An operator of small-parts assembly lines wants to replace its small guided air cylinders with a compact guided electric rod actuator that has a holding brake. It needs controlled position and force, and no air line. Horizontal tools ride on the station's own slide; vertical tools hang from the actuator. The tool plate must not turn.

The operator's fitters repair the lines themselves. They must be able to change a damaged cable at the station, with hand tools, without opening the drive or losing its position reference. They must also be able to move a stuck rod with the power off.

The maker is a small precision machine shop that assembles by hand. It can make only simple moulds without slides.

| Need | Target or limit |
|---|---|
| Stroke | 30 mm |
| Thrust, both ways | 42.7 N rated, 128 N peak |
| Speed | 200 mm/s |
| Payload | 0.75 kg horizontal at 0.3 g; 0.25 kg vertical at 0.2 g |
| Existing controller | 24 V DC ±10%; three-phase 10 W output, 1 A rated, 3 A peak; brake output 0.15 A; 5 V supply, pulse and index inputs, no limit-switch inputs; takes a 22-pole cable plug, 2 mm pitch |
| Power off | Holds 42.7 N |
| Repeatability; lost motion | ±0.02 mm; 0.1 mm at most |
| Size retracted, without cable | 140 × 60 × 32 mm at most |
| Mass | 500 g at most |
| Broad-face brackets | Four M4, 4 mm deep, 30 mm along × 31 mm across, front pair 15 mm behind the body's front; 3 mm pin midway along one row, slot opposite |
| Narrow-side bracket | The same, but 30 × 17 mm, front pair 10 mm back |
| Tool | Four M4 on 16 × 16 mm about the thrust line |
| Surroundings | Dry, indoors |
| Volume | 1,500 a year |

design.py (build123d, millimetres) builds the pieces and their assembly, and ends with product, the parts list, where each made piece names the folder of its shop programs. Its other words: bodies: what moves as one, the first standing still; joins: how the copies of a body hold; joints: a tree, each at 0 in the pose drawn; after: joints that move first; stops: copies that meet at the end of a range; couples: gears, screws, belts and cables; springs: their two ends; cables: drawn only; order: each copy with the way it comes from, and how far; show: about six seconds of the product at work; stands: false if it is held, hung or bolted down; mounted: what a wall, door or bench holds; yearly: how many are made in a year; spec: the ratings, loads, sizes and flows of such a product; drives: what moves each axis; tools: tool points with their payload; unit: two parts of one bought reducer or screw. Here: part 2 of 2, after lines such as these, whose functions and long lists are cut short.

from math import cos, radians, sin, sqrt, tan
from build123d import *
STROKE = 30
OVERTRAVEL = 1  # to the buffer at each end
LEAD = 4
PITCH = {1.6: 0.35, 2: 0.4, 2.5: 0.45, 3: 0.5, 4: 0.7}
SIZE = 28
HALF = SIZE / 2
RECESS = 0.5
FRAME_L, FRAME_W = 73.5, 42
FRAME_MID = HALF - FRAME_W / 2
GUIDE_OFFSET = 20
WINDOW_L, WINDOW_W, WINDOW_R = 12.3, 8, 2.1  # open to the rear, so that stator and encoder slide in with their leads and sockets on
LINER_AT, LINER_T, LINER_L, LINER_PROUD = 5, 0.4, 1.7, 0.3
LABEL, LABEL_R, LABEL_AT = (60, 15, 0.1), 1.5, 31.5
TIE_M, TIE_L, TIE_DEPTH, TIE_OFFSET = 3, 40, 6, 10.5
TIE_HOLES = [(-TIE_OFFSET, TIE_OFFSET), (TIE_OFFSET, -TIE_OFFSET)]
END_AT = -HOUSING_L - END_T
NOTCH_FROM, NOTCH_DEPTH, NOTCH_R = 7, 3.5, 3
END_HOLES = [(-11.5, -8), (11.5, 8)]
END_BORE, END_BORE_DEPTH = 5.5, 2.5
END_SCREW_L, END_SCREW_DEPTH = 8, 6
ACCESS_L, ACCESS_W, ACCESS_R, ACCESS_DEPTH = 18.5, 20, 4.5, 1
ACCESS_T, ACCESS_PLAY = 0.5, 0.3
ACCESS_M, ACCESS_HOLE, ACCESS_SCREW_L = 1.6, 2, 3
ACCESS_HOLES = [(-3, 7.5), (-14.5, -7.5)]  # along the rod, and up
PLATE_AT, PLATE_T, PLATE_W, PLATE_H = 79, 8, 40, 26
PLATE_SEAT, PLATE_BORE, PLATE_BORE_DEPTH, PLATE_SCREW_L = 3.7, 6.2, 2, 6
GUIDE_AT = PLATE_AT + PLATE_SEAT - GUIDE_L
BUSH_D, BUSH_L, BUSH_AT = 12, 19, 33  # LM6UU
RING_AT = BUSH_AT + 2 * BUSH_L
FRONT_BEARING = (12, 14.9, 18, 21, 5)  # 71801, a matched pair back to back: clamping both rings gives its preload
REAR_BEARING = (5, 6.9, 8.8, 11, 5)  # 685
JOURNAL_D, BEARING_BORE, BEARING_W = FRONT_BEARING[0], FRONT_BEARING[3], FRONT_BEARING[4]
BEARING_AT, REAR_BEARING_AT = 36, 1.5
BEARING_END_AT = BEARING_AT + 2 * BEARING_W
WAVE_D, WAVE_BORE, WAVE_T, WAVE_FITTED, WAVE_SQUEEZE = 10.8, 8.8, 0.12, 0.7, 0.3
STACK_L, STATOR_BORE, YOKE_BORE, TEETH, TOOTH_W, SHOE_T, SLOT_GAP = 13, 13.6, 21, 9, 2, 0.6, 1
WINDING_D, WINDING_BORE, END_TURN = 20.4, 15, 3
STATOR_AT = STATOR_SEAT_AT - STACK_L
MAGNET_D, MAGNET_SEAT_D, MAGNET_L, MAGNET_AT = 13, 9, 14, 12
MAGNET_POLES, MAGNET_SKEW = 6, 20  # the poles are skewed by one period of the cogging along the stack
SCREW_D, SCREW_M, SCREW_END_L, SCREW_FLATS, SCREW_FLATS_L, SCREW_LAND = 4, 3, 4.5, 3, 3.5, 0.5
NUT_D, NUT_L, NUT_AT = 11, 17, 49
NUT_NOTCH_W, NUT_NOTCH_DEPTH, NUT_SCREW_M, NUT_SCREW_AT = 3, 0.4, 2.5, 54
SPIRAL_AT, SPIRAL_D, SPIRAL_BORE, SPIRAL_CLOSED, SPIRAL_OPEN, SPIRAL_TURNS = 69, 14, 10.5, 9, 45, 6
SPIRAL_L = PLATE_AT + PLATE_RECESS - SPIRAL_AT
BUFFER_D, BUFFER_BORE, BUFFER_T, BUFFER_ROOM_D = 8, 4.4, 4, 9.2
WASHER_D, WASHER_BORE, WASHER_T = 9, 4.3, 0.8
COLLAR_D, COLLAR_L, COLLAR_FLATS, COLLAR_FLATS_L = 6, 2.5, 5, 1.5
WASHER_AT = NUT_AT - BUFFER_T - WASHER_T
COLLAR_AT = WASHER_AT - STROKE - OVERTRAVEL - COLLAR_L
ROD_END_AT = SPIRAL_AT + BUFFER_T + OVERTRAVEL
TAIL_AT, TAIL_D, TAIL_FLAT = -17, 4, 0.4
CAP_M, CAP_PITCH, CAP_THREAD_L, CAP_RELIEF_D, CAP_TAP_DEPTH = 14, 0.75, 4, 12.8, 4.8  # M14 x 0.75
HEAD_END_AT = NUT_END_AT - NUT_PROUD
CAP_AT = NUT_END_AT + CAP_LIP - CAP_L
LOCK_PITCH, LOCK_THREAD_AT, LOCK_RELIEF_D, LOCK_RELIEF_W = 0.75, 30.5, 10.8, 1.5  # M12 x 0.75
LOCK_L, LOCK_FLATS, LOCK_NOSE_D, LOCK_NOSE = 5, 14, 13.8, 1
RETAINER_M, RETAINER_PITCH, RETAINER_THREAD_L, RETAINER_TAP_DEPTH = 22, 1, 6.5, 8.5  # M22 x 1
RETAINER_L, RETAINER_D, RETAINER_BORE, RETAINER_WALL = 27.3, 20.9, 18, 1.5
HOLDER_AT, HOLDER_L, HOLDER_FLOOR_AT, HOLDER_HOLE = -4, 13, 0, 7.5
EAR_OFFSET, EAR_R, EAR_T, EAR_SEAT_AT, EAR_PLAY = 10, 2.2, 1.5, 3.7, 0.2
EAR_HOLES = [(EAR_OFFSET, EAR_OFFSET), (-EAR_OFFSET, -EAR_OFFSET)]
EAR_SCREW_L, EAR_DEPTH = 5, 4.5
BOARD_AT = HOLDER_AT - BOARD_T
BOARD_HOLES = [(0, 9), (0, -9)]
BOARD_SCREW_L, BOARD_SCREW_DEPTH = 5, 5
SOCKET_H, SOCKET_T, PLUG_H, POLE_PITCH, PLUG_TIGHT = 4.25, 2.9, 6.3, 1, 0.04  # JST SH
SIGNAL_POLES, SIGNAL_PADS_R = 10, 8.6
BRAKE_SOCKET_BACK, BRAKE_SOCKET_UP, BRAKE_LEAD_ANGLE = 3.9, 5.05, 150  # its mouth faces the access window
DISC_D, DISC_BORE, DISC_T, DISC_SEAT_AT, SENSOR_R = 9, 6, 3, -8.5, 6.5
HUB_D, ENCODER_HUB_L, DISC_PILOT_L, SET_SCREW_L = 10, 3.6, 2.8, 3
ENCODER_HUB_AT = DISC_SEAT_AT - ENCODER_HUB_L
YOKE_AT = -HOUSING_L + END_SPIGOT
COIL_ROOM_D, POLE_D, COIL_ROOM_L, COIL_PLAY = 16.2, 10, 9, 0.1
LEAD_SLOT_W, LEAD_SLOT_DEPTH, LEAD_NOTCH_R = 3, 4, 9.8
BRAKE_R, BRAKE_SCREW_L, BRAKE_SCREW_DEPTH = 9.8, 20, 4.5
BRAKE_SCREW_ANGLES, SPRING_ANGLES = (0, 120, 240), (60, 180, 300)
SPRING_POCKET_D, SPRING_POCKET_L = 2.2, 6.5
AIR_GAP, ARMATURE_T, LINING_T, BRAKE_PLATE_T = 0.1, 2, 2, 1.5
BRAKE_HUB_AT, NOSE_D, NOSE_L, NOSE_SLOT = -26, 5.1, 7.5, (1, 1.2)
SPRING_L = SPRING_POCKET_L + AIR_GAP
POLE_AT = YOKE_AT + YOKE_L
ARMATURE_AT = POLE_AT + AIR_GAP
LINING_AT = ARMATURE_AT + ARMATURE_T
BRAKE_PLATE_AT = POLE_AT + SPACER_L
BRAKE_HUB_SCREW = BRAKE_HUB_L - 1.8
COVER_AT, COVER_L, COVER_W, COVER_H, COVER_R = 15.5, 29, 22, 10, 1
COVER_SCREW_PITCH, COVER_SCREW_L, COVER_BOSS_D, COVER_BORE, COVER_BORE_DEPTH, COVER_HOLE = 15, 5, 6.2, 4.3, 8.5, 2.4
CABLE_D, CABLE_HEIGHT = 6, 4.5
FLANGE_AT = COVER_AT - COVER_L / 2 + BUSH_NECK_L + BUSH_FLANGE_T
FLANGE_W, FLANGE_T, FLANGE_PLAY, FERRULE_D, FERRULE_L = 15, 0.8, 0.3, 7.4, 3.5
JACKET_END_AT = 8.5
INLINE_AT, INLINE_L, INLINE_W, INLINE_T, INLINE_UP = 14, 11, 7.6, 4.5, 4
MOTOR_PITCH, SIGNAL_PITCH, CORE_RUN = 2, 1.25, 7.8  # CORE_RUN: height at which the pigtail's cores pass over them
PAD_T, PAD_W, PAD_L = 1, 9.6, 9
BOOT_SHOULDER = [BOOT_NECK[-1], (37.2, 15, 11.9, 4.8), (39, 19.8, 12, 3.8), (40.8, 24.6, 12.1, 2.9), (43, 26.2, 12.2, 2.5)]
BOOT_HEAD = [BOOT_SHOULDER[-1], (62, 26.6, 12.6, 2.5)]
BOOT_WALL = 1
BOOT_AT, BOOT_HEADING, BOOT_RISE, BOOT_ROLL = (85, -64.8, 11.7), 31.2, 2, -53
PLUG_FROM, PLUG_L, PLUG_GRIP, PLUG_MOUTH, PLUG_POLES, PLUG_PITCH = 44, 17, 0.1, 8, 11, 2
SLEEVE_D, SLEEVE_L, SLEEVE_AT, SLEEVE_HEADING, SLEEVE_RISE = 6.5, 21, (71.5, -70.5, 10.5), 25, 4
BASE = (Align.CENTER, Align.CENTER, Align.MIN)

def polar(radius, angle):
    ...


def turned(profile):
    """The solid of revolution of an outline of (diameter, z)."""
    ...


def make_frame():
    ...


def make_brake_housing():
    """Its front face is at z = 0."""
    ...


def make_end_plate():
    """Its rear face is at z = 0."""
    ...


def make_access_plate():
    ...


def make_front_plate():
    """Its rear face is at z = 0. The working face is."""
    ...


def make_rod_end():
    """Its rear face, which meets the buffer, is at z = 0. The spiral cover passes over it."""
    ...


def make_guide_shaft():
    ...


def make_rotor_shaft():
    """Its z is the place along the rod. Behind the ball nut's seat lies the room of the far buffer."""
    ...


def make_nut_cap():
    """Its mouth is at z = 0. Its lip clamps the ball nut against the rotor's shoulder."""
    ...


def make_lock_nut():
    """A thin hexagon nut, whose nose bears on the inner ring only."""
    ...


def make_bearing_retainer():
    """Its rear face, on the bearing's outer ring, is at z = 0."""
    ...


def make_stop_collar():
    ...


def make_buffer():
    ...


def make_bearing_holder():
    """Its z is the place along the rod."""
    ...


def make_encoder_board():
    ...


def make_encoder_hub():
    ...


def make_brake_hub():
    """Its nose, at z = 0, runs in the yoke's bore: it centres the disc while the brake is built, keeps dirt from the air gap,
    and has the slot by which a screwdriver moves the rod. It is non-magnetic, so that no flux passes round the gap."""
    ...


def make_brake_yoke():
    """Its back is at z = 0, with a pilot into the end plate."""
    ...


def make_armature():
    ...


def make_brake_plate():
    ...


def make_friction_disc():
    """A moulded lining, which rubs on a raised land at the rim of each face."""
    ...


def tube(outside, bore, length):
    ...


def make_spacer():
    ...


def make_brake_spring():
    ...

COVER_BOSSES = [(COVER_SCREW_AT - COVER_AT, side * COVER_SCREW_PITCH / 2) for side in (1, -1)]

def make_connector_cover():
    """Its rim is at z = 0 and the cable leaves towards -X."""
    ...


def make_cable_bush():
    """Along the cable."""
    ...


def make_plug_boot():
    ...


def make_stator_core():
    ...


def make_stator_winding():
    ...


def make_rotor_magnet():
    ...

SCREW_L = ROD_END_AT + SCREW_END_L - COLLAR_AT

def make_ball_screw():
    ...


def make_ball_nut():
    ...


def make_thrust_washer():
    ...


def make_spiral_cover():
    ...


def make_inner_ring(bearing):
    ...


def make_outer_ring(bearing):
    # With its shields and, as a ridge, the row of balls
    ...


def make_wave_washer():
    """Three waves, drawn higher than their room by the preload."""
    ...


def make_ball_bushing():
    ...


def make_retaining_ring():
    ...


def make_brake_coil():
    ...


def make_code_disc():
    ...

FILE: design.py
def make_label():
    with BuildPart() as label:
        with BuildSketch():
            RectangleRounded(*LABEL[:2], LABEL_R)
        extrude(amount=LABEL[2])
    return label.part


def make_board_socket(poles):
    with BuildPart() as socket:
        Box(SOCKET_T, poles * POLE_PITCH + 2, SOCKET_H, align=BASE)
        with Locations((0, 0, 1)):
            Box(SOCKET_T - 0.9, poles * POLE_PITCH + 0.8, SOCKET_H, align=BASE, mode=Mode.SUBTRACT)
    return socket.part


def make_board_plug(poles):
    """In its socket's coordinates."""
    with BuildPart() as plug:
        with Locations((0, 0, 1)):
            Box(SOCKET_T - 0.9 + PLUG_TIGHT, poles * POLE_PITCH + 0.8 + PLUG_TIGHT, SOCKET_H - 1, align=BASE)
        with Locations((0, 0, SOCKET_H)):
            Box(SOCKET_T - 0.1, poles * POLE_PITCH + 1, PLUG_H - SOCKET_H, align=BASE)
    return plug.part


def make_inline_socket():
    with BuildPart() as socket:
        with Locations((0, 0, 2)):
            Box(INLINE_T, INLINE_W, INLINE_L - 2, align=BASE)
            Box(INLINE_T - 1.4, INLINE_W - 1.4, INLINE_L / 2 - 1, align=BASE, mode=Mode.SUBTRACT)
    return socket.part


def make_inline_plug():
    """In its socket's coordinates."""
    with BuildPart() as plug:
        Box(INLINE_T - 0.6, INLINE_W, 2, align=BASE)
        Box(INLINE_T - 1.4 + PLUG_TIGHT, INLINE_W - 1.4 + PLUG_TIGHT, INLINE_L / 2 + 1, align=BASE)
    return plug.part


def make_pigtail_plug():
    _, width, thickness, radius = BOOT_HEAD[0]
    width, thickness = (size - 2 * BOOT_WALL + 2 * PLUG_GRIP for size in (width, thickness))
    mouth = Plane.XY.offset(PLUG_L - PLUG_MOUTH)
    with BuildPart() as plug:
        with BuildSketch():
            RectangleRounded(width, thickness, radius - BOOT_WALL)
        extrude(amount=PLUG_L)
        with BuildSketch(mouth):
            Rectangle(width - 2, thickness - 3)
            with Locations((0, thickness / 2 - 1.5)):
                Rectangle(4, 1.4)  # keyway
            with GridLocations(PLUG_PITCH, 2.5, PLUG_POLES, 2):
                Rectangle(0.7, 0.5, mode=Mode.SUBTRACT)
        extrude(amount=PLUG_MOUTH, mode=Mode.SUBTRACT)
    return plug.part


def make_window_liner():
    """A strip bonded round the closed end of the frame's window; the recess's floor is at z = 0."""
    with BuildPart() as liner:
        with BuildSketch(Plane.XY.offset(LINER_PROUD)):
            RectangleRounded(2 * WINDOW_L, WINDOW_W, WINDOW_R)
            RectangleRounded(2 * (WINDOW_L - LINER_T), WINDOW_W - 2 * LINER_T, WINDOW_R - LINER_T, mode=Mode.SUBTRACT)
            split(bisect_by=Plane.YZ.offset(LINER_AT))
        extrude(amount=-LINER_L)
    return liner.part


def make_crimp_flange():
    """Crimped on the jacket and its braid; the flange takes a pull on the pigtail to the bush and the cover's wall."""
    with BuildPart() as flange:
        with BuildSketch():
            RectangleRounded(FERRULE_D, FLANGE_W, 1)
        extrude(amount=FLANGE_T)
        Cylinder(FERRULE_D / 2, FERRULE_L, align=BASE)
        Hole(CABLE_D / 2)
    return flange.part


def make_connector_pad():
    with BuildPart() as pad:
        Box(PAD_T, PAD_W, PAD_L, align=BASE)
    return pad.part


def make_sleeve():
    return tube(SLEEVE_D, CABLE_D, SLEEVE_L)


def make_cap_screw(size, length):
    """ISO 4762."""
    head, key = {2: (3.8, 1.5), 3: (5.5, 2.5)}[size]
    tip = 0.12 * size
    body = turned([(0, -length), (size - 2 * tip, -length), (size, tip - length), (size, 0), (head, 0), (head, 0.9 * size), (head - 0.2 * size, size), (0, size)])
    with BuildPart() as screw:
        add(body)
        with BuildSketch(Plane.XY.offset(size)):
            RegularPolygon(key / 2, 6, major_radius=False)
        extrude(amount=-0.55 * size, mode=Mode.SUBTRACT)
    return screw.part


def make_button_screw(length):
    """ISO 7380, M3."""
    head, height, rim, top, key, tip = 5.7, 1.65, 0.25, 2.6, 2, 0.36
    with BuildPart() as screw:
        with BuildSketch(Plane.XZ):
            with BuildLine():
                Polyline((top / 2, height), (0, height), (0, -length), (1.5 - tip, -length), (1.5, tip - length), (1.5, 0), (head / 2, 0), (head / 2, rim))
                RadiusArc((top / 2, height), (head / 2, rim), head / 2)
            make_face()
        revolve(axis=Axis.Z)
        with BuildSketch(Plane.XY.offset(height)):
            RegularPolygon(key / 2, 6, major_radius=False)
        extrude(amount=-1.1, mode=Mode.SUBTRACT)
    return screw.part


def make_pan_screw(size, length):
    """ISO 7045."""
    height, tip = {1.6: 1.3, 2: 1.6}[size], 0.12 * size
    shank = turned([(0, -length), (size - 2 * tip, -length), (size, tip - length), (size, 0), (0, 0)])
    with BuildPart() as screw:
        Cylinder(size, height, align=BASE)
        fillet(screw.edges().group_by(Axis.Z)[-1], 0.55 * height)
        add(shank)
        with BuildSketch(Plane.XY.offset(height)):
            Rectangle(size, size / 4)
            Rectangle(size / 4, size)
        extrude(amount=-0.6 * height, mode=Mode.SUBTRACT)
    return screw.part


def make_set_screw(size):
    """ISO 4026."""
    tip = 0.12 * size
    body = turned([(0, -SET_SCREW_L), (size - 2 * tip, -SET_SCREW_L), (size, tip - SET_SCREW_L), (size, 0), (0, 0)])
    with BuildPart() as screw:
        add(body)
        with BuildSketch():
            RegularPolygon({2: 0.9, 2.5: 1.3}[size] / 2, 6, major_radius=False)
        extrude(amount=-1.2, mode=Mode.SUBTRACT)
    return screw.part


# Places

def on_rod(at, across=0, up=0):
    """A piece's Z along the rod."""
    return Plane((at, across, HALF + up), (0, 1, 0), (1, 0, 0)).location


def rearward(at, across=0, up=0):
    return on_rod(at, across, up) * Rot(180, 0, 0)


def set_screw_at(at, angle, seat_radius):
    return on_rod(at) * Rot(0, 0, angle) * Pos(seat_radius + SET_SCREW_L, 0, 0) * Rot(0, 90, 0)


def lying(at, heading, rise, roll=0):
    """A piece's Z along a heading on the floor."""
    return Pos(*at) * Rot(0, 0, heading) * Rot(0, -rise, 0) * Rot(roll, 0, 0) * Plane.YZ.location


ACCESS_PLACE = Plane((0, ACCESS_DEPTH - HALF, HALF), (1, 0, 0), (0, -1, 0)).location
COVER_PLACE = Plane((COVER_AT, HALF, HALF), (1, 0, 0), (0, 1, 0)).location
CABLE_Y = HALF + CABLE_HEIGHT
PAD_Y = HALF - RECESS + PAD_T / 2
INLINE_Y = PAD_Y + (PAD_T + INLINE_T) / 2
INLINE_END_AT = INLINE_AT + INLINE_L
BRAKE_SOCKET_PLACE = Plane((BOARD_AT - SOCKET_T / 2, -BRAKE_SOCKET_BACK, HALF + BRAKE_SOCKET_UP), (1, 0, 0), (0, -1, 0)).location
BOOT_PLACE = lying(BOOT_AT, BOOT_HEADING, BOOT_RISE, BOOT_ROLL)
SLEEVE_PLACE = lying(SLEEVE_AT, SLEEVE_HEADING, SLEEVE_RISE)
BRAKE_SCREWS = [polar(BRAKE_R, a) for a in BRAKE_SCREW_ANGLES]
SPRINGS = [polar(BRAKE_R, a) for a in SPRING_ANGLES]


# Cables

def xyz(vector):
    return [round(v, 3) for v in vector]


def cable(d, finish, way):
    return {"d": d, "finish": finish, "through": [["frame", xyz(point), xyz(Vector(direction).normalized())] for point, direction in way]}


def along(place, z):
    return (place * Pos(0, 0, z)).position, place.z_axis.direction


PIGTAIL_LOOP = [(-18, CABLE_Y + 0.5, 13.5), (-38, 19, 11), (-49, 17, 9.5), (-57, 11, 7.5), (-63, 4, 6), (-67.5, -6, 4.5), (-69, -16, 3.5), (-67.5, -27, 3), (-63.5, -37, 3),
                (-56.5, -46, 3), (-47, -53.5, 3), (-36.5, -58.5, 3), (-23, -62.5, 3), (-6, -66, 3), (9, -68.5, 3.5), (28, -71.5, 5), (44, -73.5, 7), (58, -73.3, 9)]


def pigtail():
    start = [((JACKET_END_AT, CABLE_Y, HALF), (-1, 0, 0)), ((-2, CABLE_Y, HALF), (-1, 0, 0))]
    end = [along(SLEEVE_PLACE, 0), along(SLEEVE_PLACE, SLEEVE_L), along(BOOT_PLACE, BOOT_SHOULDER[0][0]), along(BOOT_PLACE, PLUG_FROM)]
    points = [Vector(p) for p in (start[-1][0], *PIGTAIL_LOOP, end[0][0])]
    loop = [(b, (b - a).normalized() + (c - b).normalized()) for a, b, c in zip(points, points[1:], points[2:])]
    return cable(CABLE_D, "#2b2d2c rubber", start + loop + end)


def signal_pole(pole):
    """Row (-1 near the frame, 1 above it) and column (-2 to 2) of a pole in the in-line connector."""
    return 1 - 2 * (pole % 2), pole // 2 - 2


def signal_lead(pole, colour):
    """From its hole in the board, along the holder's slot and out through the window to the in-line socket."""
    (row, column), start = signal_pole(pole), HALF + (pole - (SIGNAL_POLES - 1) / 2) * POLE_PITCH
    window = HALF + 1.5 + 0.7 * column
    return cable(0.6, colour + " plastic", [
        ((HOLDER_AT, SIGNAL_PADS_R, start), (1, 0, 0)), ((5, 9.6 + 0.35 * row, window), (1, 0.4, 0)), ((9.3 - 0.35 * row, HALF - RECESS, window), (0.35, 1, 0)),
        ((INLINE_AT, INLINE_Y + row * SIGNAL_PITCH / 2, HALF + INLINE_UP + column * SIGNAL_PITCH), (1, 0, 0))])


def motor_lead(phase, colour):
    """From the rear end turns, out through the window to the in-line socket."""
    at, up, lean = STATOR_AT - END_TURN + 0.7, phase - 0.7, Vector(0, 1, -0.3)
    start = Vector(at, sqrt((WINDING_D / 2) ** 2 - up ** 2), HALF + up)
    return cable(0.9, colour + " plastic", [(start, lean), (start + lean * (HALF - 1 - start.Y), lean),
                                            ((INLINE_AT, INLINE_Y, HALF - INLINE_UP + phase * MOTOR_PITCH), (1, 0, 0))])


def pigtail_core(d, colour, start, run, pole):
    """From the jacket's end over the connectors, and back round into a plug: a service loop. Places are (y, z)."""
    radius, middle = (Vector(run) - Vector(pole)).length / 2, (Vector(run) + Vector(pole)) / 2
    return cable(d, colour + " plastic", [((JACKET_END_AT, *start), (1, 0, 0)), ((INLINE_AT + 2, *run), (1, 0, 0)), ((INLINE_END_AT, *run), (1, 0, 0)),
                                          ((INLINE_END_AT + radius, middle.X, middle.Y), (0, pole[0] - run[0], pole[1] - run[1])), ((INLINE_END_AT, *pole), (-1, 0, 0))])


def signal_core(pole, colour):
    row, column = signal_pole(pole)
    z = HALF + INLINE_UP + column * SIGNAL_PITCH
    return pigtail_core(0.6, colour, (CABLE_Y + 0.6 - 0.35 * row, HALF + 1.1 + 0.6 * column), (HALF + CORE_RUN - 0.35 - 0.35 * row, z), (INLINE_Y + row * SIGNAL_PITCH / 2, z))


def motor_core(phase, colour):
    z = HALF - INLINE_UP + phase * MOTOR_PITCH
    return pigtail_core(0.9, colour, (CABLE_Y + 0.8 + 0.8 * phase, HALF - 1.5 + 0.5 * phase), (HALF + CORE_RUN, z + MOTOR_PITCH), (INLINE_Y, z))


def brake_lead(side, colour):
    """From the coil through the notches, then in a loop that lies in the access window, clear of the hubs, to the plug."""
    turn, bend = on_rod(0) * Rot(0, 0, BRAKE_LEAD_ANGLE), 2
    inward, coil_r, low = -turn.x_axis.direction, COIL_ROOM_D / 2 - COIL_PLAY, POLE_AT - LEAD_SLOT_DEPTH + 1
    point = lambda r, at: (turn * Pos(r, -side * POLE_PITCH / 2, at)).position
    tail = (BRAKE_SOCKET_PLACE * Pos(0, side * POLE_PITCH / 2, PLUG_H)).position
    return cable(0.6, colour + " plastic", [(tail, (0, -1, 0)), (tail + (-bend, -bend, 0), (-1, 0, 0)), (point(coil_r + bend, BRAKE_PLATE_AT + BRAKE_PLATE_T), (-1, 0, 0)),
                                            (point(coil_r + bend, low + bend), (-1, 0, 0)), (point(coil_r, low), inward)])


if __name__ == "__main__":
    front_inner, front_outer, bushing = make_inner_ring(FRONT_BEARING), make_outer_ring(FRONT_BEARING), make_ball_bushing()
    spacer, spring, buffer, inline_socket, inline_plug = make_spacer(), make_brake_spring(), make_buffer(), make_inline_socket(), make_inline_plug()
    assembly = Compound(children=[
        on_rod(0) * make_frame(),  # Frame-1
        Pos(LABEL_AT, FRAME_MID, SIZE - RECESS) * make_label(),  # Label-1
        on_rod(STATOR_AT) * make_stator_core(),  # Stator core-1
        on_rod(STATOR_AT) * make_stator_winding(),  # Stator winding-1
        *[on_rod(BUSH_AT + k * BUSH_L, -GUIDE_OFFSET) * bushing for k in range(2)],  # Ball bushing
        on_rod(RING_AT, -GUIDE_OFFSET) * make_retaining_ring(),  # Retaining ring-1
        on_rod(0) * make_rotor_shaft(),  # Rotor shaft-1
        *[on_rod(BEARING_AT + k * BEARING_W) * front_inner for k in range(2)],  # Front bearing inner ring
        *[on_rod(BEARING_AT + k * BEARING_W) * front_outer for k in range(2)],  # Front bearing outer ring
        on_rod(BEARING_AT - LOCK_L) * make_lock_nut(),  # Lock nut-1
        on_rod(MAGNET_AT) * make_rotor_magnet(),  # Rotor magnet-1
        on_rod(REAR_BEARING_AT) * make_inner_ring(REAR_BEARING),  # Rear bearing inner ring-1
        on_rod(REAR_BEARING_AT) * make_outer_ring(REAR_BEARING),  # Rear bearing outer ring-1
        on_rod(NUT_AT) * make_ball_nut(),  # Ball nut-1
        *[set_screw_at(NUT_SCREW_AT, a, NUT_D / 2 - NUT_NOTCH_DEPTH) * make_set_screw(NUT_SCREW_M) for a in (0, 180)],  # Nut set screw
        on_rod(CAP_AT) * make_nut_cap(),  # Nut cap-1
        on_rod(COLLAR_AT) * make_ball_screw(),  # Ball screw-1
        on_rod(COLLAR_AT) * make_stop_collar(),  # Stop collar-1
        on_rod(BEARING_END_AT) * make_bearing_retainer(),  # Bearing retainer-1
        *[on_rod(at) * buffer for at in (SPIRAL_AT, NUT_AT - BUFFER_T)],  # Buffer
        on_rod(WASHER_AT) * make_thrust_washer(),  # Thrust washer-1
        on_rod(SPIRAL_AT) * make_spiral_cover(),  # Spiral cover-1
        on_rod(ROD_END_AT) * make_rod_end(),  # Rod end-1
        on_rod(GUIDE_AT, -GUIDE_OFFSET) * make_guide_shaft(),  # Guide shaft-1
        on_rod(PLATE_AT) * make_front_plate(),  # Front plate-1
        *[on_rod(PLATE_AT + PLATE_T - PLATE_BORE_DEPTH, y) * make_button_screw(PLATE_SCREW_L) for y in (0, -GUIDE_OFFSET)],  # Plate screw
        on_rod(REAR_BEARING_AT - WAVE_FITTED - WAVE_SQUEEZE / 2) * make_wave_washer(),  # Wave washer-1
        on_rod(0) * make_bearing_holder(),  # Bearing holder-1
        *[rearward(EAR_SEAT_AT - EAR_T, *p) * make_cap_screw(2, EAR_SCREW_L) for p in EAR_HOLES],  # Holder screw
        on_rod(BOARD_AT) * make_encoder_board(),  # Encoder board-1
        *[rearward(BOARD_AT, *p) * make_pan_screw(2, BOARD_SCREW_L) for p in BOARD_HOLES],  # Board screw
        BRAKE_SOCKET_PLACE * make_board_socket(2),  # Brake socket-1
        BRAKE_SOCKET_PLACE * make_board_plug(2),  # Brake plug-1
        on_rod(ENCODER_HUB_AT) * make_encoder_hub(),  # Encoder hub-1
        on_rod(DISC_SEAT_AT) * make_code_disc(),  # Code disc-1
        on_rod(BRAKE_HUB_AT) * make_brake_hub(),  # Brake hub-1
        *[set_screw_at(at, 180, TAIL_D / 2 - TAIL_FLAT) * make_set_screw(2) for at in (ENCODER_HUB_AT + ENCODER_HUB_L / 2, BRAKE_HUB_AT + BRAKE_HUB_SCREW)],  # Hub set screw
        on_rod(END_AT) * make_end_plate(),  # End plate-1
        on_rod(YOKE_AT) * make_brake_yoke(),  # Brake yoke-1
        on_rod(POLE_AT - COIL_ROOM_L) * make_brake_coil(),  # Brake coil-1
        *[on_rod(POLE_AT - SPRING_POCKET_L, *p) * spring for p in SPRINGS],  # Brake spring
        *[on_rod(POLE_AT, *p) * spacer for p in BRAKE_SCREWS],  # Spacer
        on_rod(ARMATURE_AT) * make_armature(),  # Armature-1
        on_rod(LINING_AT) * make_friction_disc(),  # Friction disc-1
        on_rod(BRAKE_PLATE_AT) * make_brake_plate(),  # Brake plate-1
        *[on_rod(BRAKE_PLATE_AT + BRAKE_PLATE_T, *p) * make_cap_screw(2, BRAKE_SCREW_L) for p in BRAKE_SCREWS],  # Brake screw
        on_rod(0) * make_brake_housing(),  # Brake housing-1
        *[rearward(END_AT + END_BORE_DEPTH, *p) * make_cap_screw(2, END_SCREW_L) for p in END_HOLES],  # End plate screw
        *[rearward(END_AT + NOTCH_DEPTH, *p) * make_cap_screw(TIE_M, TIE_L) for p in TIE_HOLES],  # Tie screw
        ACCESS_PLACE * make_access_plate(),  # Access plate-1
        *[ACCESS_PLACE * Pos(x, y, ACCESS_T) * make_pan_screw(ACCESS_M, ACCESS_SCREW_L) for x, y in ACCESS_HOLES],  # Access screw
        COVER_PLACE * make_connector_cover(),  # Connector cover-1
        *[COVER_PLACE * Pos(x, y, COVER_H - COVER_BORE_DEPTH) * make_pan_screw(2, COVER_SCREW_L) for x, y in COVER_BOSSES],  # Cover screw
        on_rod(COVER_AT - COVER_L / 2, CABLE_Y) * make_cable_bush(),  # Cable bush-1
        on_rod(FLANGE_AT, CABLE_Y) * make_crimp_flange(),  # Crimp flange-1
        COVER_PLACE * Pos(-COVER_AT, 0, -RECESS) * make_window_liner(),  # Signal window liner-1
        on_rod(INLINE_AT, PAD_Y) * make_connector_pad(),  # Connector pad-1
        rearward(INLINE_END_AT, INLINE_Y, -INLINE_UP) * inline_socket,  # Motor socket-1
        rearward(INLINE_END_AT, INLINE_Y, -INLINE_UP) * inline_plug,  # Motor plug-1
        rearward(INLINE_END_AT, INLINE_Y, INLINE_UP) * inline_socket,  # Signal socket-1
        rearward(INLINE_END_AT, INLINE_Y, INLINE_UP) * inline_plug,  # Signal plug-1
        BOOT_PLACE * make_plug_boot(),  # Plug boot-1
        BOOT_PLACE * Pos(0, 0, PLUG_FROM) * make_pigtail_plug(),  # Pigtail plug-1
        SLEEVE_PLACE * make_sleeve(),  # Sleeve-1
    ])


def made(folder, material, finish, **more):
    return {"folder": folder, "material": material, "finish": finish, **more}


def bought(name, material, finish, grams, **more):
    return {"bought": name, "material": material, "finish": finish, "grams": grams, **more}


def thread(male, d, pitch, start, end):
    return {"male": male, "d": d, "pitch": pitch, "from": [0, 0, start], "to": [0, 0, end]}


def copies(name, count):
    return [f"{name}-{k + 1}" for k in range(count)]


def put(names, way=None, travel=0):
    return {"put": [names] if isinstance(names, str) else names, **({"from": way, "travel": travel} if way else {})}


FRONT, REAR, COVER_SIDE, GUIDE_SIDE, ABOVE = [1, 0, 0], [-1, 0, 0], [0, 1, 0], [0, -1, 0], [0, 0, 1]
ANODISED = "#d2d3c8 anodised aluminium"
MOTOR = "frameless brushless servo motor stator 24 x 13, three-phase, 24 V 10 W, 0.032 N m at 1 A, 3 A peak"
BALL_SCREW = "rolled ball screw 4 x 4 C10 with a flangeless nut 11 x 17, M3 ends and spanner flats"
THRUST_BEARING = "sealed angular contact ball bearing 71801, 12 x 21 x 5, of a matched back-to-back pair with 30 N of preload"
CORE_COLOURS = ("white", "black", "blue", "orange", "green", "brown", "grey", "violet", "red", "yellow")
PHASES = ((-1, "red"), (0, "white"), (1, "black"))

product = {
    "name": "Guided electric rod actuator with brake, 30 mm stroke",
    "yearly": 1500,
    "pieces": {
        "Frame": made("frame", "aluminium 6063-T6", ANODISED, threads=[thread(False, RETAINER_M, RETAINER_PITCH, FRAME_L, FRAME_L - RETAINER_TAP_DEPTH)]),
        "Brake housing": made("brake_housing", "aluminium 6063-T6", ANODISED),
        "End plate": made("end_plate", "aluminium 6061-T6", ANODISED),
        "Front plate": made("front_plate", "aluminium 6061-T6", ANODISED),
        "Access plate": made("access_plate", "stainless steel 304", "stainless steel"),
        "Connector cover": made("connector_cover", "ABS", "#66788c plastic"),
        "Cable bush": made("cable_bush", "rubber NBR", "black rubber"),
        "Plug boot": made("plug_boot", "TPE", "#242625 plastic"),
        "Rotor shaft": made("rotor_shaft", "steel C45", "steel", threads=[thread(True, JOURNAL_D, LOCK_PITCH, LOCK_THREAD_AT, BEARING_AT - 1),
                                                                          thread(True, CAP_M, CAP_PITCH, HEAD_END_AT - CAP_THREAD_L, HEAD_END_AT)]),
        "Nut cap": made("nut_cap", "free-cutting steel 11SMnPb30", "blackened steel", threads=[thread(False, CAP_M, CAP_PITCH, 0, CAP_TAP_DEPTH)]),
        "Lock nut": made("lock_nut", "free-cutting steel 11SMnPb30", "blackened steel", threads=[thread(False, JOURNAL_D, LOCK_PITCH, 0, LOCK_L)]),
        "Bearing retainer": made("bearing_retainer", "free-cutting steel 11SMnPb30", "nickel",
                                 threads=[thread(True, RETAINER_M, RETAINER_PITCH, RETAINER_L - RETAINER_THREAD_L, RETAINER_L)]),
        "Bearing holder": made("bearing_holder", "aluminium 6061-T6", "aluminium"),
        "Rod end": made("rod_end", "stainless steel 303", "stainless steel"),
        "Stop collar": made("stop_collar", "free-cutting steel 11SMnPb30", "blackened steel"),
        "Buffer": made("buffer", "TPU", "#c8902e plastic"),  # 95 Shore A
        "Guide shaft": made("guide_shaft", "hardened shaft steel", "steel"),
        "Encoder hub": made("encoder_hub", "aluminium 6061-T6", "aluminium"),
        "Encoder board": made("encoder_board", "FR4", "green plastic"),
        "Brake hub": made("brake_hub", "stainless steel 303", "stainless steel"),
        "Brake yoke": made("brake_yoke", "free-cutting steel 11SMnPb30", "zinc steel"),
        "Armature": made("armature", "steel DC01", "blackened steel"),
        "Brake plate": made("brake_plate", "steel DC01", "blackened steel"),
        "Friction disc": made("friction_disc", "bakelite", "brown plastic"),  # the grade is a fibre-filled phenolic friction compound
        "Spacer": made("spacer", "stainless steel 303", "stainless steel"),
        "Brake spring": made("brake_spring", "spring steel", "steel"),
        "Stator core": bought(MOTOR, "steel", "dark grey paint", 20),
        "Stator winding": bought(MOTOR, "copper", "copper", 13),
        "Rotor magnet": bought(f"neodymium ring magnet 13 x 9 x 14, {MAGNET_POLES} poles, magnetised with {MAGNET_SKEW} degrees of skew in {STACK_L} mm", "neodymium", "nickel", 7),
        "Ball screw": bought(BALL_SCREW, "steel", "steel", 5, threads=[thread(True, SCREW_M, PITCH[SCREW_M], COLLAR_L, 0),
                                                                       thread(True, SCREW_M, PITCH[SCREW_M], SCREW_L - SCREW_END_L, SCREW_L)]),
        "Ball nut": bought(BALL_SCREW, "steel", "steel", 10),
        "Spiral cover": bought(f"telescopic spiral spring cover {SPIRAL_BORE} x {SPIRAL_D}, {SPIRAL_CLOSED} to {SPIRAL_OPEN} long", "stainless steel", "stainless steel", 4),
        "Thrust washer": bought(f"PTFE-faced steel thrust washer {WASHER_BORE} x {WASHER_D} x {WASHER_T}", "steel", "dark grey paint", 0.3),
        "Front bearing inner ring": bought(THRUST_BEARING, "steel", "steel", 2),
        "Front bearing outer ring": bought(THRUST_BEARING, "steel", "steel", 4.5),
        "Rear bearing inner ring": {"bought": "BEARING 685"},
        "Rear bearing outer ring": {"bought": "BEARING 685"},
        "Wave washer": bought("bearing preload wave washer 10.8 x 8.8 x 0.12", "spring steel", "blackened steel", 0.04, flexible=True),
        "Ball bushing": bought("linear ball bushing LM6UU", "steel", "steel", 8),
        "Retaining ring": bought("internal snap ring SB 12 x 1, without lugs", "spring steel", "blackened steel", 0.4, flexible=True),
        "Brake coil": bought("potted brake coil 24 V 2.5 W, 16 x 10.1 x 8.5", "copper", "copper", 5.5),
        "Code disc": bought(f"neodymium ring magnet {DISC_D} x {DISC_BORE} x {DISC_T}, N42SH, magnetised across its diameter", "neodymium", "nickel", 0.8),
        "Signal socket": bought("keyed in-line socket, 2 x 5 poles at 1.25 mm, 1 A", "PA6", "black plastic", 0.4),
        "Signal plug": bought("keyed in-line plug, 2 x 5 poles at 1.25 mm, 1 A", "PA6", "black plastic", 0.3),
        "Brake socket": bought("keyed side-entry socket JST SM02B-SRSS-TB, 1 A", "PA6", "ivory plastic", 0.1),
        "Brake plug": bought("keyed plug JST SHR-02V-S, 1 A", "PA6", "white plastic", 0.05),
        "Motor socket": bought("keyed in-line socket, 3 poles at 2 mm, 3 A", "PA6", "ivory plastic", 0.4),
        "Motor plug": bought("keyed in-line plug, 3 poles at 2 mm, 3 A", "PA6", "white plastic", 0.3),
        "Pigtail plug": bought("keyed cable plug, 22 poles at 2 mm, 3 A", "PBT", "black plastic", 5),
        "Sleeve": bought("heat-shrink sleeve on the cable, 8 mm", "polyolefin", "#3a3d3c rubber", 0.2),
        "Signal window liner": bought("self-adhesive silicone edge strip 1.7 x 0.4", "silicone", "white rubber", 0.02),
        "Crimp flange": bought("crimp flange with ferrule for 6 mm shielded cable", "brass", "tin", 0.8),
        "Connector pad": bought("double-sided foam mounting pad, 1 thick", "foam", "grey rubber", 0.03),
        "Label": bought("self-adhesive polyester label 60 x 15", "PET", "#d4d7d0 plastic", 0.1),
        "Nut set screw": {"bought": f"ISO4026 M{NUT_SCREW_M}x{SET_SCREW_L}"},
        "Hub set screw": {"bought": f"ISO4026 M2x{SET_SCREW_L}"},
        "Plate screw": {"bought": f"ISO7380 M3x{PLATE_SCREW_L}"},
        "Tie screw": {"bought": f"ISO4762 M{TIE_M}x{TIE_L}", "finish": "zinc steel"},
        "Holder screw": {"bought": f"ISO4762 M2x{EAR_SCREW_L}"},
        "Brake screw": {"bought": f"ISO4762 M2x{BRAKE_SCREW_L}"},
        "End plate screw": {"bought": f"ISO4762 M2x{END_SCREW_L}", "finish": "zinc steel"},
        "Board screw": {"bought": f"ISO7045 M2x{BOARD_SCREW_L}"},
        "Cover screw": {"bought": f"ISO7045 M2x{COVER_SCREW_L}", "finish": "zinc steel"},
        "Access screw": {"bought": f"ISO7045 M{ACCESS_M}x{ACCESS_SCREW_L}", "finish": "zinc steel"},
    },

    "bodies": {
        "frame": ["Frame-1"],
        "rod": ["Ball screw-1", "Stop collar-1", "Rod end-1", "Guide shaft-1", "Front plate-1", *copies("Plate screw", 2)],
        "rotor": ["Rotor shaft-1", "Rotor magnet-1", "Ball nut-1", "Lock nut-1", *copies("Front bearing inner ring", 2), "Rear bearing inner ring-1", "Encoder hub-1",
                  "Code disc-1", "Brake hub-1", "Friction disc-1", "Nut cap-1", "Buffer-2", "Thrust washer-1", *copies("Nut set screw", 2), *copies("Hub set screw", 2)],
        "armature": ["Armature-1"],
    },
    "joins": [
        ["Stator core-1", "Frame-1", "glue"], ["Label-1", "Frame-1", "glue"], ["Buffer-1", "Bearing retainer-1", "glue"], ["Brake coil-1", "Brake yoke-1", "glue"],
        ["Rotor magnet-1", "Rotor shaft-1", "glue"], ["Code disc-1", "Encoder hub-1", "glue"], ["Buffer-2", "Ball nut-1", "glue"],
        ["Signal window liner-1", "Frame-1", "glue"],
        ["Connector pad-1", "Frame-1", "glue"], ["Motor socket-1", "Connector pad-1", "glue"], ["Signal socket-1", "Connector pad-1", "glue"],
        # Threadlocker on the threads that turn or take the reversing thrust; rod end and stop collar are tightened to 0.8 N m
        *[[*pair, "glue"] for pair in (
            ("Rod end-1", "Ball screw-1"), ("Stop collar-1", "Ball screw-1"), ("Lock nut-1", "Rotor shaft-1"), ("Nut cap-1", "Rotor shaft-1"), ("Bearing retainer-1", "Frame-1"),
            ("Nut set screw-1", "Rotor shaft-1"), ("Nut set screw-2", "Rotor shaft-1"), ("Hub set screw-1", "Encoder hub-1"), ("Hub set screw-2", "Brake hub-1"),
            ("Plate screw-1", "Rod end-1"), ("Plate screw-2", "Guide shaft-1"), *[(screw, "End plate-1") for screw in copies("Brake screw", 3)])],
        ["Rear bearing inner ring-1", "Rotor shaft-1", "press"],
        ["Brake socket-1", "Encoder board-1", "solder"],
        ["Signal plug-1", "Signal socket-1", "press"], ["Brake plug-1", "Brake socket-1", "press"], ["Motor plug-1", "Motor socket-1", "press"],
        ["Pigtail plug-1", "Plug boot-1", "snap"],
    ],
    # The controller uses 0 to 30 of the stroke; the overtravel is for homing and the buffers.
    # To home, it retracts against the buffer and comes out half a turn to the index, which it counts as 1 mm.
    "joints": [
        {"name": "stroke", "type": "slide", "on": "frame", "moves": "rod", "at": [NUT_AT + NUT_L / 2, 0, HALF], "axis": FRONT,
         "range": [-OVERTRAVEL, STROKE + OVERTRAVEL], "after": {"brake": -AIR_GAP}},
        {"name": "rotor", "type": "hinge", "on": "frame", "moves": "rotor", "at": [BEARING_AT + BEARING_W, 0, HALF], "axis": FRONT},
        {"name": "brake", "type": "slide", "on": "frame", "moves": "armature", "at": [ARMATURE_AT, 0, HALF], "axis": FRONT, "range": [-AIR_GAP, 0]},
    ],
    "stops": [
        {"joint": "stroke", "at": -OVERTRAVEL, "between": ["Rod end-1", "Buffer-1"]},
        {"joint": "stroke", "at": STROKE + OVERTRAVEL, "between": ["Stop collar-1", "Thrust washer-1"]},
        {"joint": "brake", "at": 0, "between": ["Armature-1", "Friction disc-1"]},
        {"joint": "brake", "at": -AIR_GAP, "between": ["Armature-1", "Brake yoke-1"]},
    ],
    "couples": [{"follows": "rotor", "drive": "stroke", "ratio": -360 / LEAD, "between": ["Ball nut-1", "Ball screw-1"], "unit": True}],
    "springs": [
        {"copy": "Spiral cover-1", "from": ["frame", [SPIRAL_AT, 0, HALF]], "to": ["rod", [SPIRAL_AT + SPIRAL_L, 0, HALF]]},
        *[{"copy": name, "from": ["frame", [ARMATURE_AT - SPRING_L, y, HALF + z]], "to": ["armature", [ARMATURE_AT, y, HALF + z]]}
          for name, (y, z) in zip(copies("Brake spring", 3), SPRINGS)],
    ],
    # 0.032 N m on a 4 mm lead at 85% gives 42.7 N, and three times that at the peak current; 3,000 rpm gives 200 mm/s.
    # Speeding up rotor and payload at 0.3 g takes 0.011 N m, a third of the rated torque.
    "drives": [{"joint": "stroke", "by": ["Stator winding-1", "Rotor magnet-1"], "rated": 42.7, "peak": 128, "speed": 200, "brake": True}],
    "tools": [{"on": "Front plate-1", "at": [PLATE_AT + PLATE_T, 0, HALF], "payload_kg": 0.75}],
    # All rails come from the separate controller, through the pigtail's 22-pole plug:
    #   motor, 24 V three-phase from its power stage, 1 A rated and 3 A peak: three AWG 24 cores, the 3-pole in-line connector, the stator's leads
    #   brake, 24 V 0.1 A from its brake output: two AWG 30 cores, poles 9 and 10 of the 10-pole in-line connector, the board's leads and diode, the brake plug, the coil
    #   encoder, 5 V 0.15 A: two AWG 30 cores, the 10-pole connector, the board's leads; A, B and index return to its RS-422 inputs as three pairs
    # Fuse and current limit are the controller's; the cable's braid ends in the crimp flange.
    # The stop button is the controller's: it cuts motor and brake power, and the springs apply the brake. There is no fan and no limit switch.
    "cables": [pigtail(), *[wire(k, colour) for wire in (signal_core, signal_lead) for k, colour in enumerate(CORE_COLOURS)],
               *[wire(*p) for wire in (motor_core, motor_lead) for p in PHASES], brake_lead(1, "red"), brake_lead(-1, "black")],
    "order": [
        put("Frame-1"), put("Signal window liner-1", COVER_SIDE, 5), put("Connector pad-1", COVER_SIDE, 5),
        # The stator comes with its socket on; its leads stand out through the open window, which guides and clocks it
        put(["Stator core-1", "Stator winding-1", "Motor socket-1"], REAR, 35),
        put("Ball bushing-1", FRONT, 45), put("Ball bushing-2", FRONT, 25), put("Retaining ring-1", FRONT, 6),
        {"group": "screw", "steps": [put(["Ball screw-1", "Ball nut-1"]), put("Buffer-2", REAR, 42), put("Thrust washer-1", REAR, 38), put("Stop collar-1", REAR, 6)]},
        {"group": "rotor", "steps": [
            put("Rotor shaft-1"),
            put(["Front bearing inner ring-2", "Front bearing outer ring-2"], REAR, 70), put(["Front bearing inner ring-1", "Front bearing outer ring-1"], REAR, 65),
            put("Lock nut-1", REAR, 60), put("Rotor magnet-1", REAR, 50), put(["Rear bearing inner ring-1", "Rear bearing outer ring-1"], REAR, 32),
            put("@screw", FRONT, 58), put("Nut set screw-1", COVER_SIDE, 6), put("Nut set screw-2", GUIDE_SIDE, 6), put("Nut cap-1", FRONT, 22)]},
        put("@rotor", FRONT, 96),
        put("Bearing retainer-1", FRONT, 36), put("Buffer-1", FRONT, 12),
        # With the rod run out, the screw is held by its flats for the rod end; the spiral cover goes on over that afterwards
        put("Rod end-1", FRONT, 8), put("Spiral cover-1", FRONT, 16), put("Guide shaft-1", FRONT, 84),
        put("Front plate-1", FRONT, 8), put(copies("Plate screw", 2), FRONT, 14),
        # The board comes with its leads and their socket on; they lie in the holder's slot and slide into the window
        {"group": "board", "steps": [put("Encoder board-1"), put("Brake socket-1", REAR, 5)]},
        {"group": "holder", "steps": [put("Bearing holder-1"), put("@board", REAR, 5), put(copies("Board screw", 2), REAR, 8), put("Wave washer-1", FRONT, 12)]},
        put(["@holder", "Signal socket-1"], REAR, 32), put(copies("Holder screw", 2), REAR, 28),
        {"group": "disc", "steps": [put("Encoder hub-1"), put("Code disc-1", FRONT, 5)]},
        put("@disc", REAR, 15), put("Hub set screw-1", GUIDE_SIDE, 12),
        # Now the rod is set half a turn from its buffer, and the sensor's zero is stored through the board's pads: that places the index.
        # The hub lies in the friction disc before the springs clamp it, so only its round bore has to find the shaft.
        {"group": "brake", "steps": [
            put("End plate-1"), put("Brake yoke-1", FRONT, 5), put("Brake coil-1", FRONT, 12), put(copies("Brake spring", 3), FRONT, 10), put("Armature-1", FRONT, 5),
            put(copies("Spacer", 3), FRONT, 6), put("Friction disc-1", FRONT, 6), put("Brake hub-1", FRONT, 12), put("Brake plate-1", FRONT, 8),
            put(copies("Brake screw", 3), FRONT, 24), put("Brake housing-1", FRONT, 25), put(copies("End plate screw", 2), REAR, 12)]},
        put("@brake", REAR, 24), put(copies("Tie screw", 2), REAR, 46),
        # The hub is pushed against the encoder hub by its nose; set screw and plug go straight in through the access window
        put("Hub set screw-2", GUIDE_SIDE, 12), put("Brake plug-1", GUIDE_SIDE, 10),
        put("Access plate-1", GUIDE_SIDE, 20), put(copies("Access screw", 2), GUIDE_SIDE, 20),
        # Both plugs, bush, flange, sleeve, boot and outer plug come ready on the pigtail, threaded on before its ends are crimped
        put(["Motor plug-1", "Signal plug-1"], FRONT, 6),
        put("Cable bush-1", COVER_SIDE, 12), put("Crimp flange-1", COVER_SIDE, 12),
        put("Connector cover-1", COVER_SIDE, 12), put(copies("Cover screw", 2), COVER_SIDE, 16),
        put("Label-1", ABOVE, 5),
        put("Sleeve-1", xyz(SLEEVE_PLACE.z_axis.direction), 25),
        {"group": "plug", "steps": [put("Plug boot-1"), put("Pigtail plug-1", xyz(BOOT_PLACE.z_axis.direction), 24)]},
        put("@plug", xyz(BOOT_PLACE.z_axis.direction), 15),
    ],
    "show": [
        {"move": {"brake": -AIR_GAP}, "seconds": 0.3},
        {"move": {"stroke": STROKE}, "seconds": 1.3}, {"move": {"stroke": 0}, "seconds": 1.1},
        {"move": {"stroke": STROKE / 2}, "seconds": 0.8}, {"move": {"stroke": STROKE}, "seconds": 0.9}, {"move": {"stroke": 0}, "seconds": 1.3},
        {"move": {"brake": 0}, "seconds": 0.3},
    ],
    "stands": False,
    "mounted": ["Frame-1"],
    "spec": {
        "grams": 420,
        "volts": 24, "watts": 10,
        "work": [{"drive": "stroke", "by": "motor", "out": "stroke", "travel": STROKE, "newtons": 42.7, "rated": 42.7}],
        "loads": [{"on": "Front plate-1", "newtons": 42.7, "way": REAR, "at": [PLATE_AT + PLATE_T, 0, HALF]}],
        "mates": [["Frame-1", "M4"], ["Front plate-1", "M4"]],
    },
}
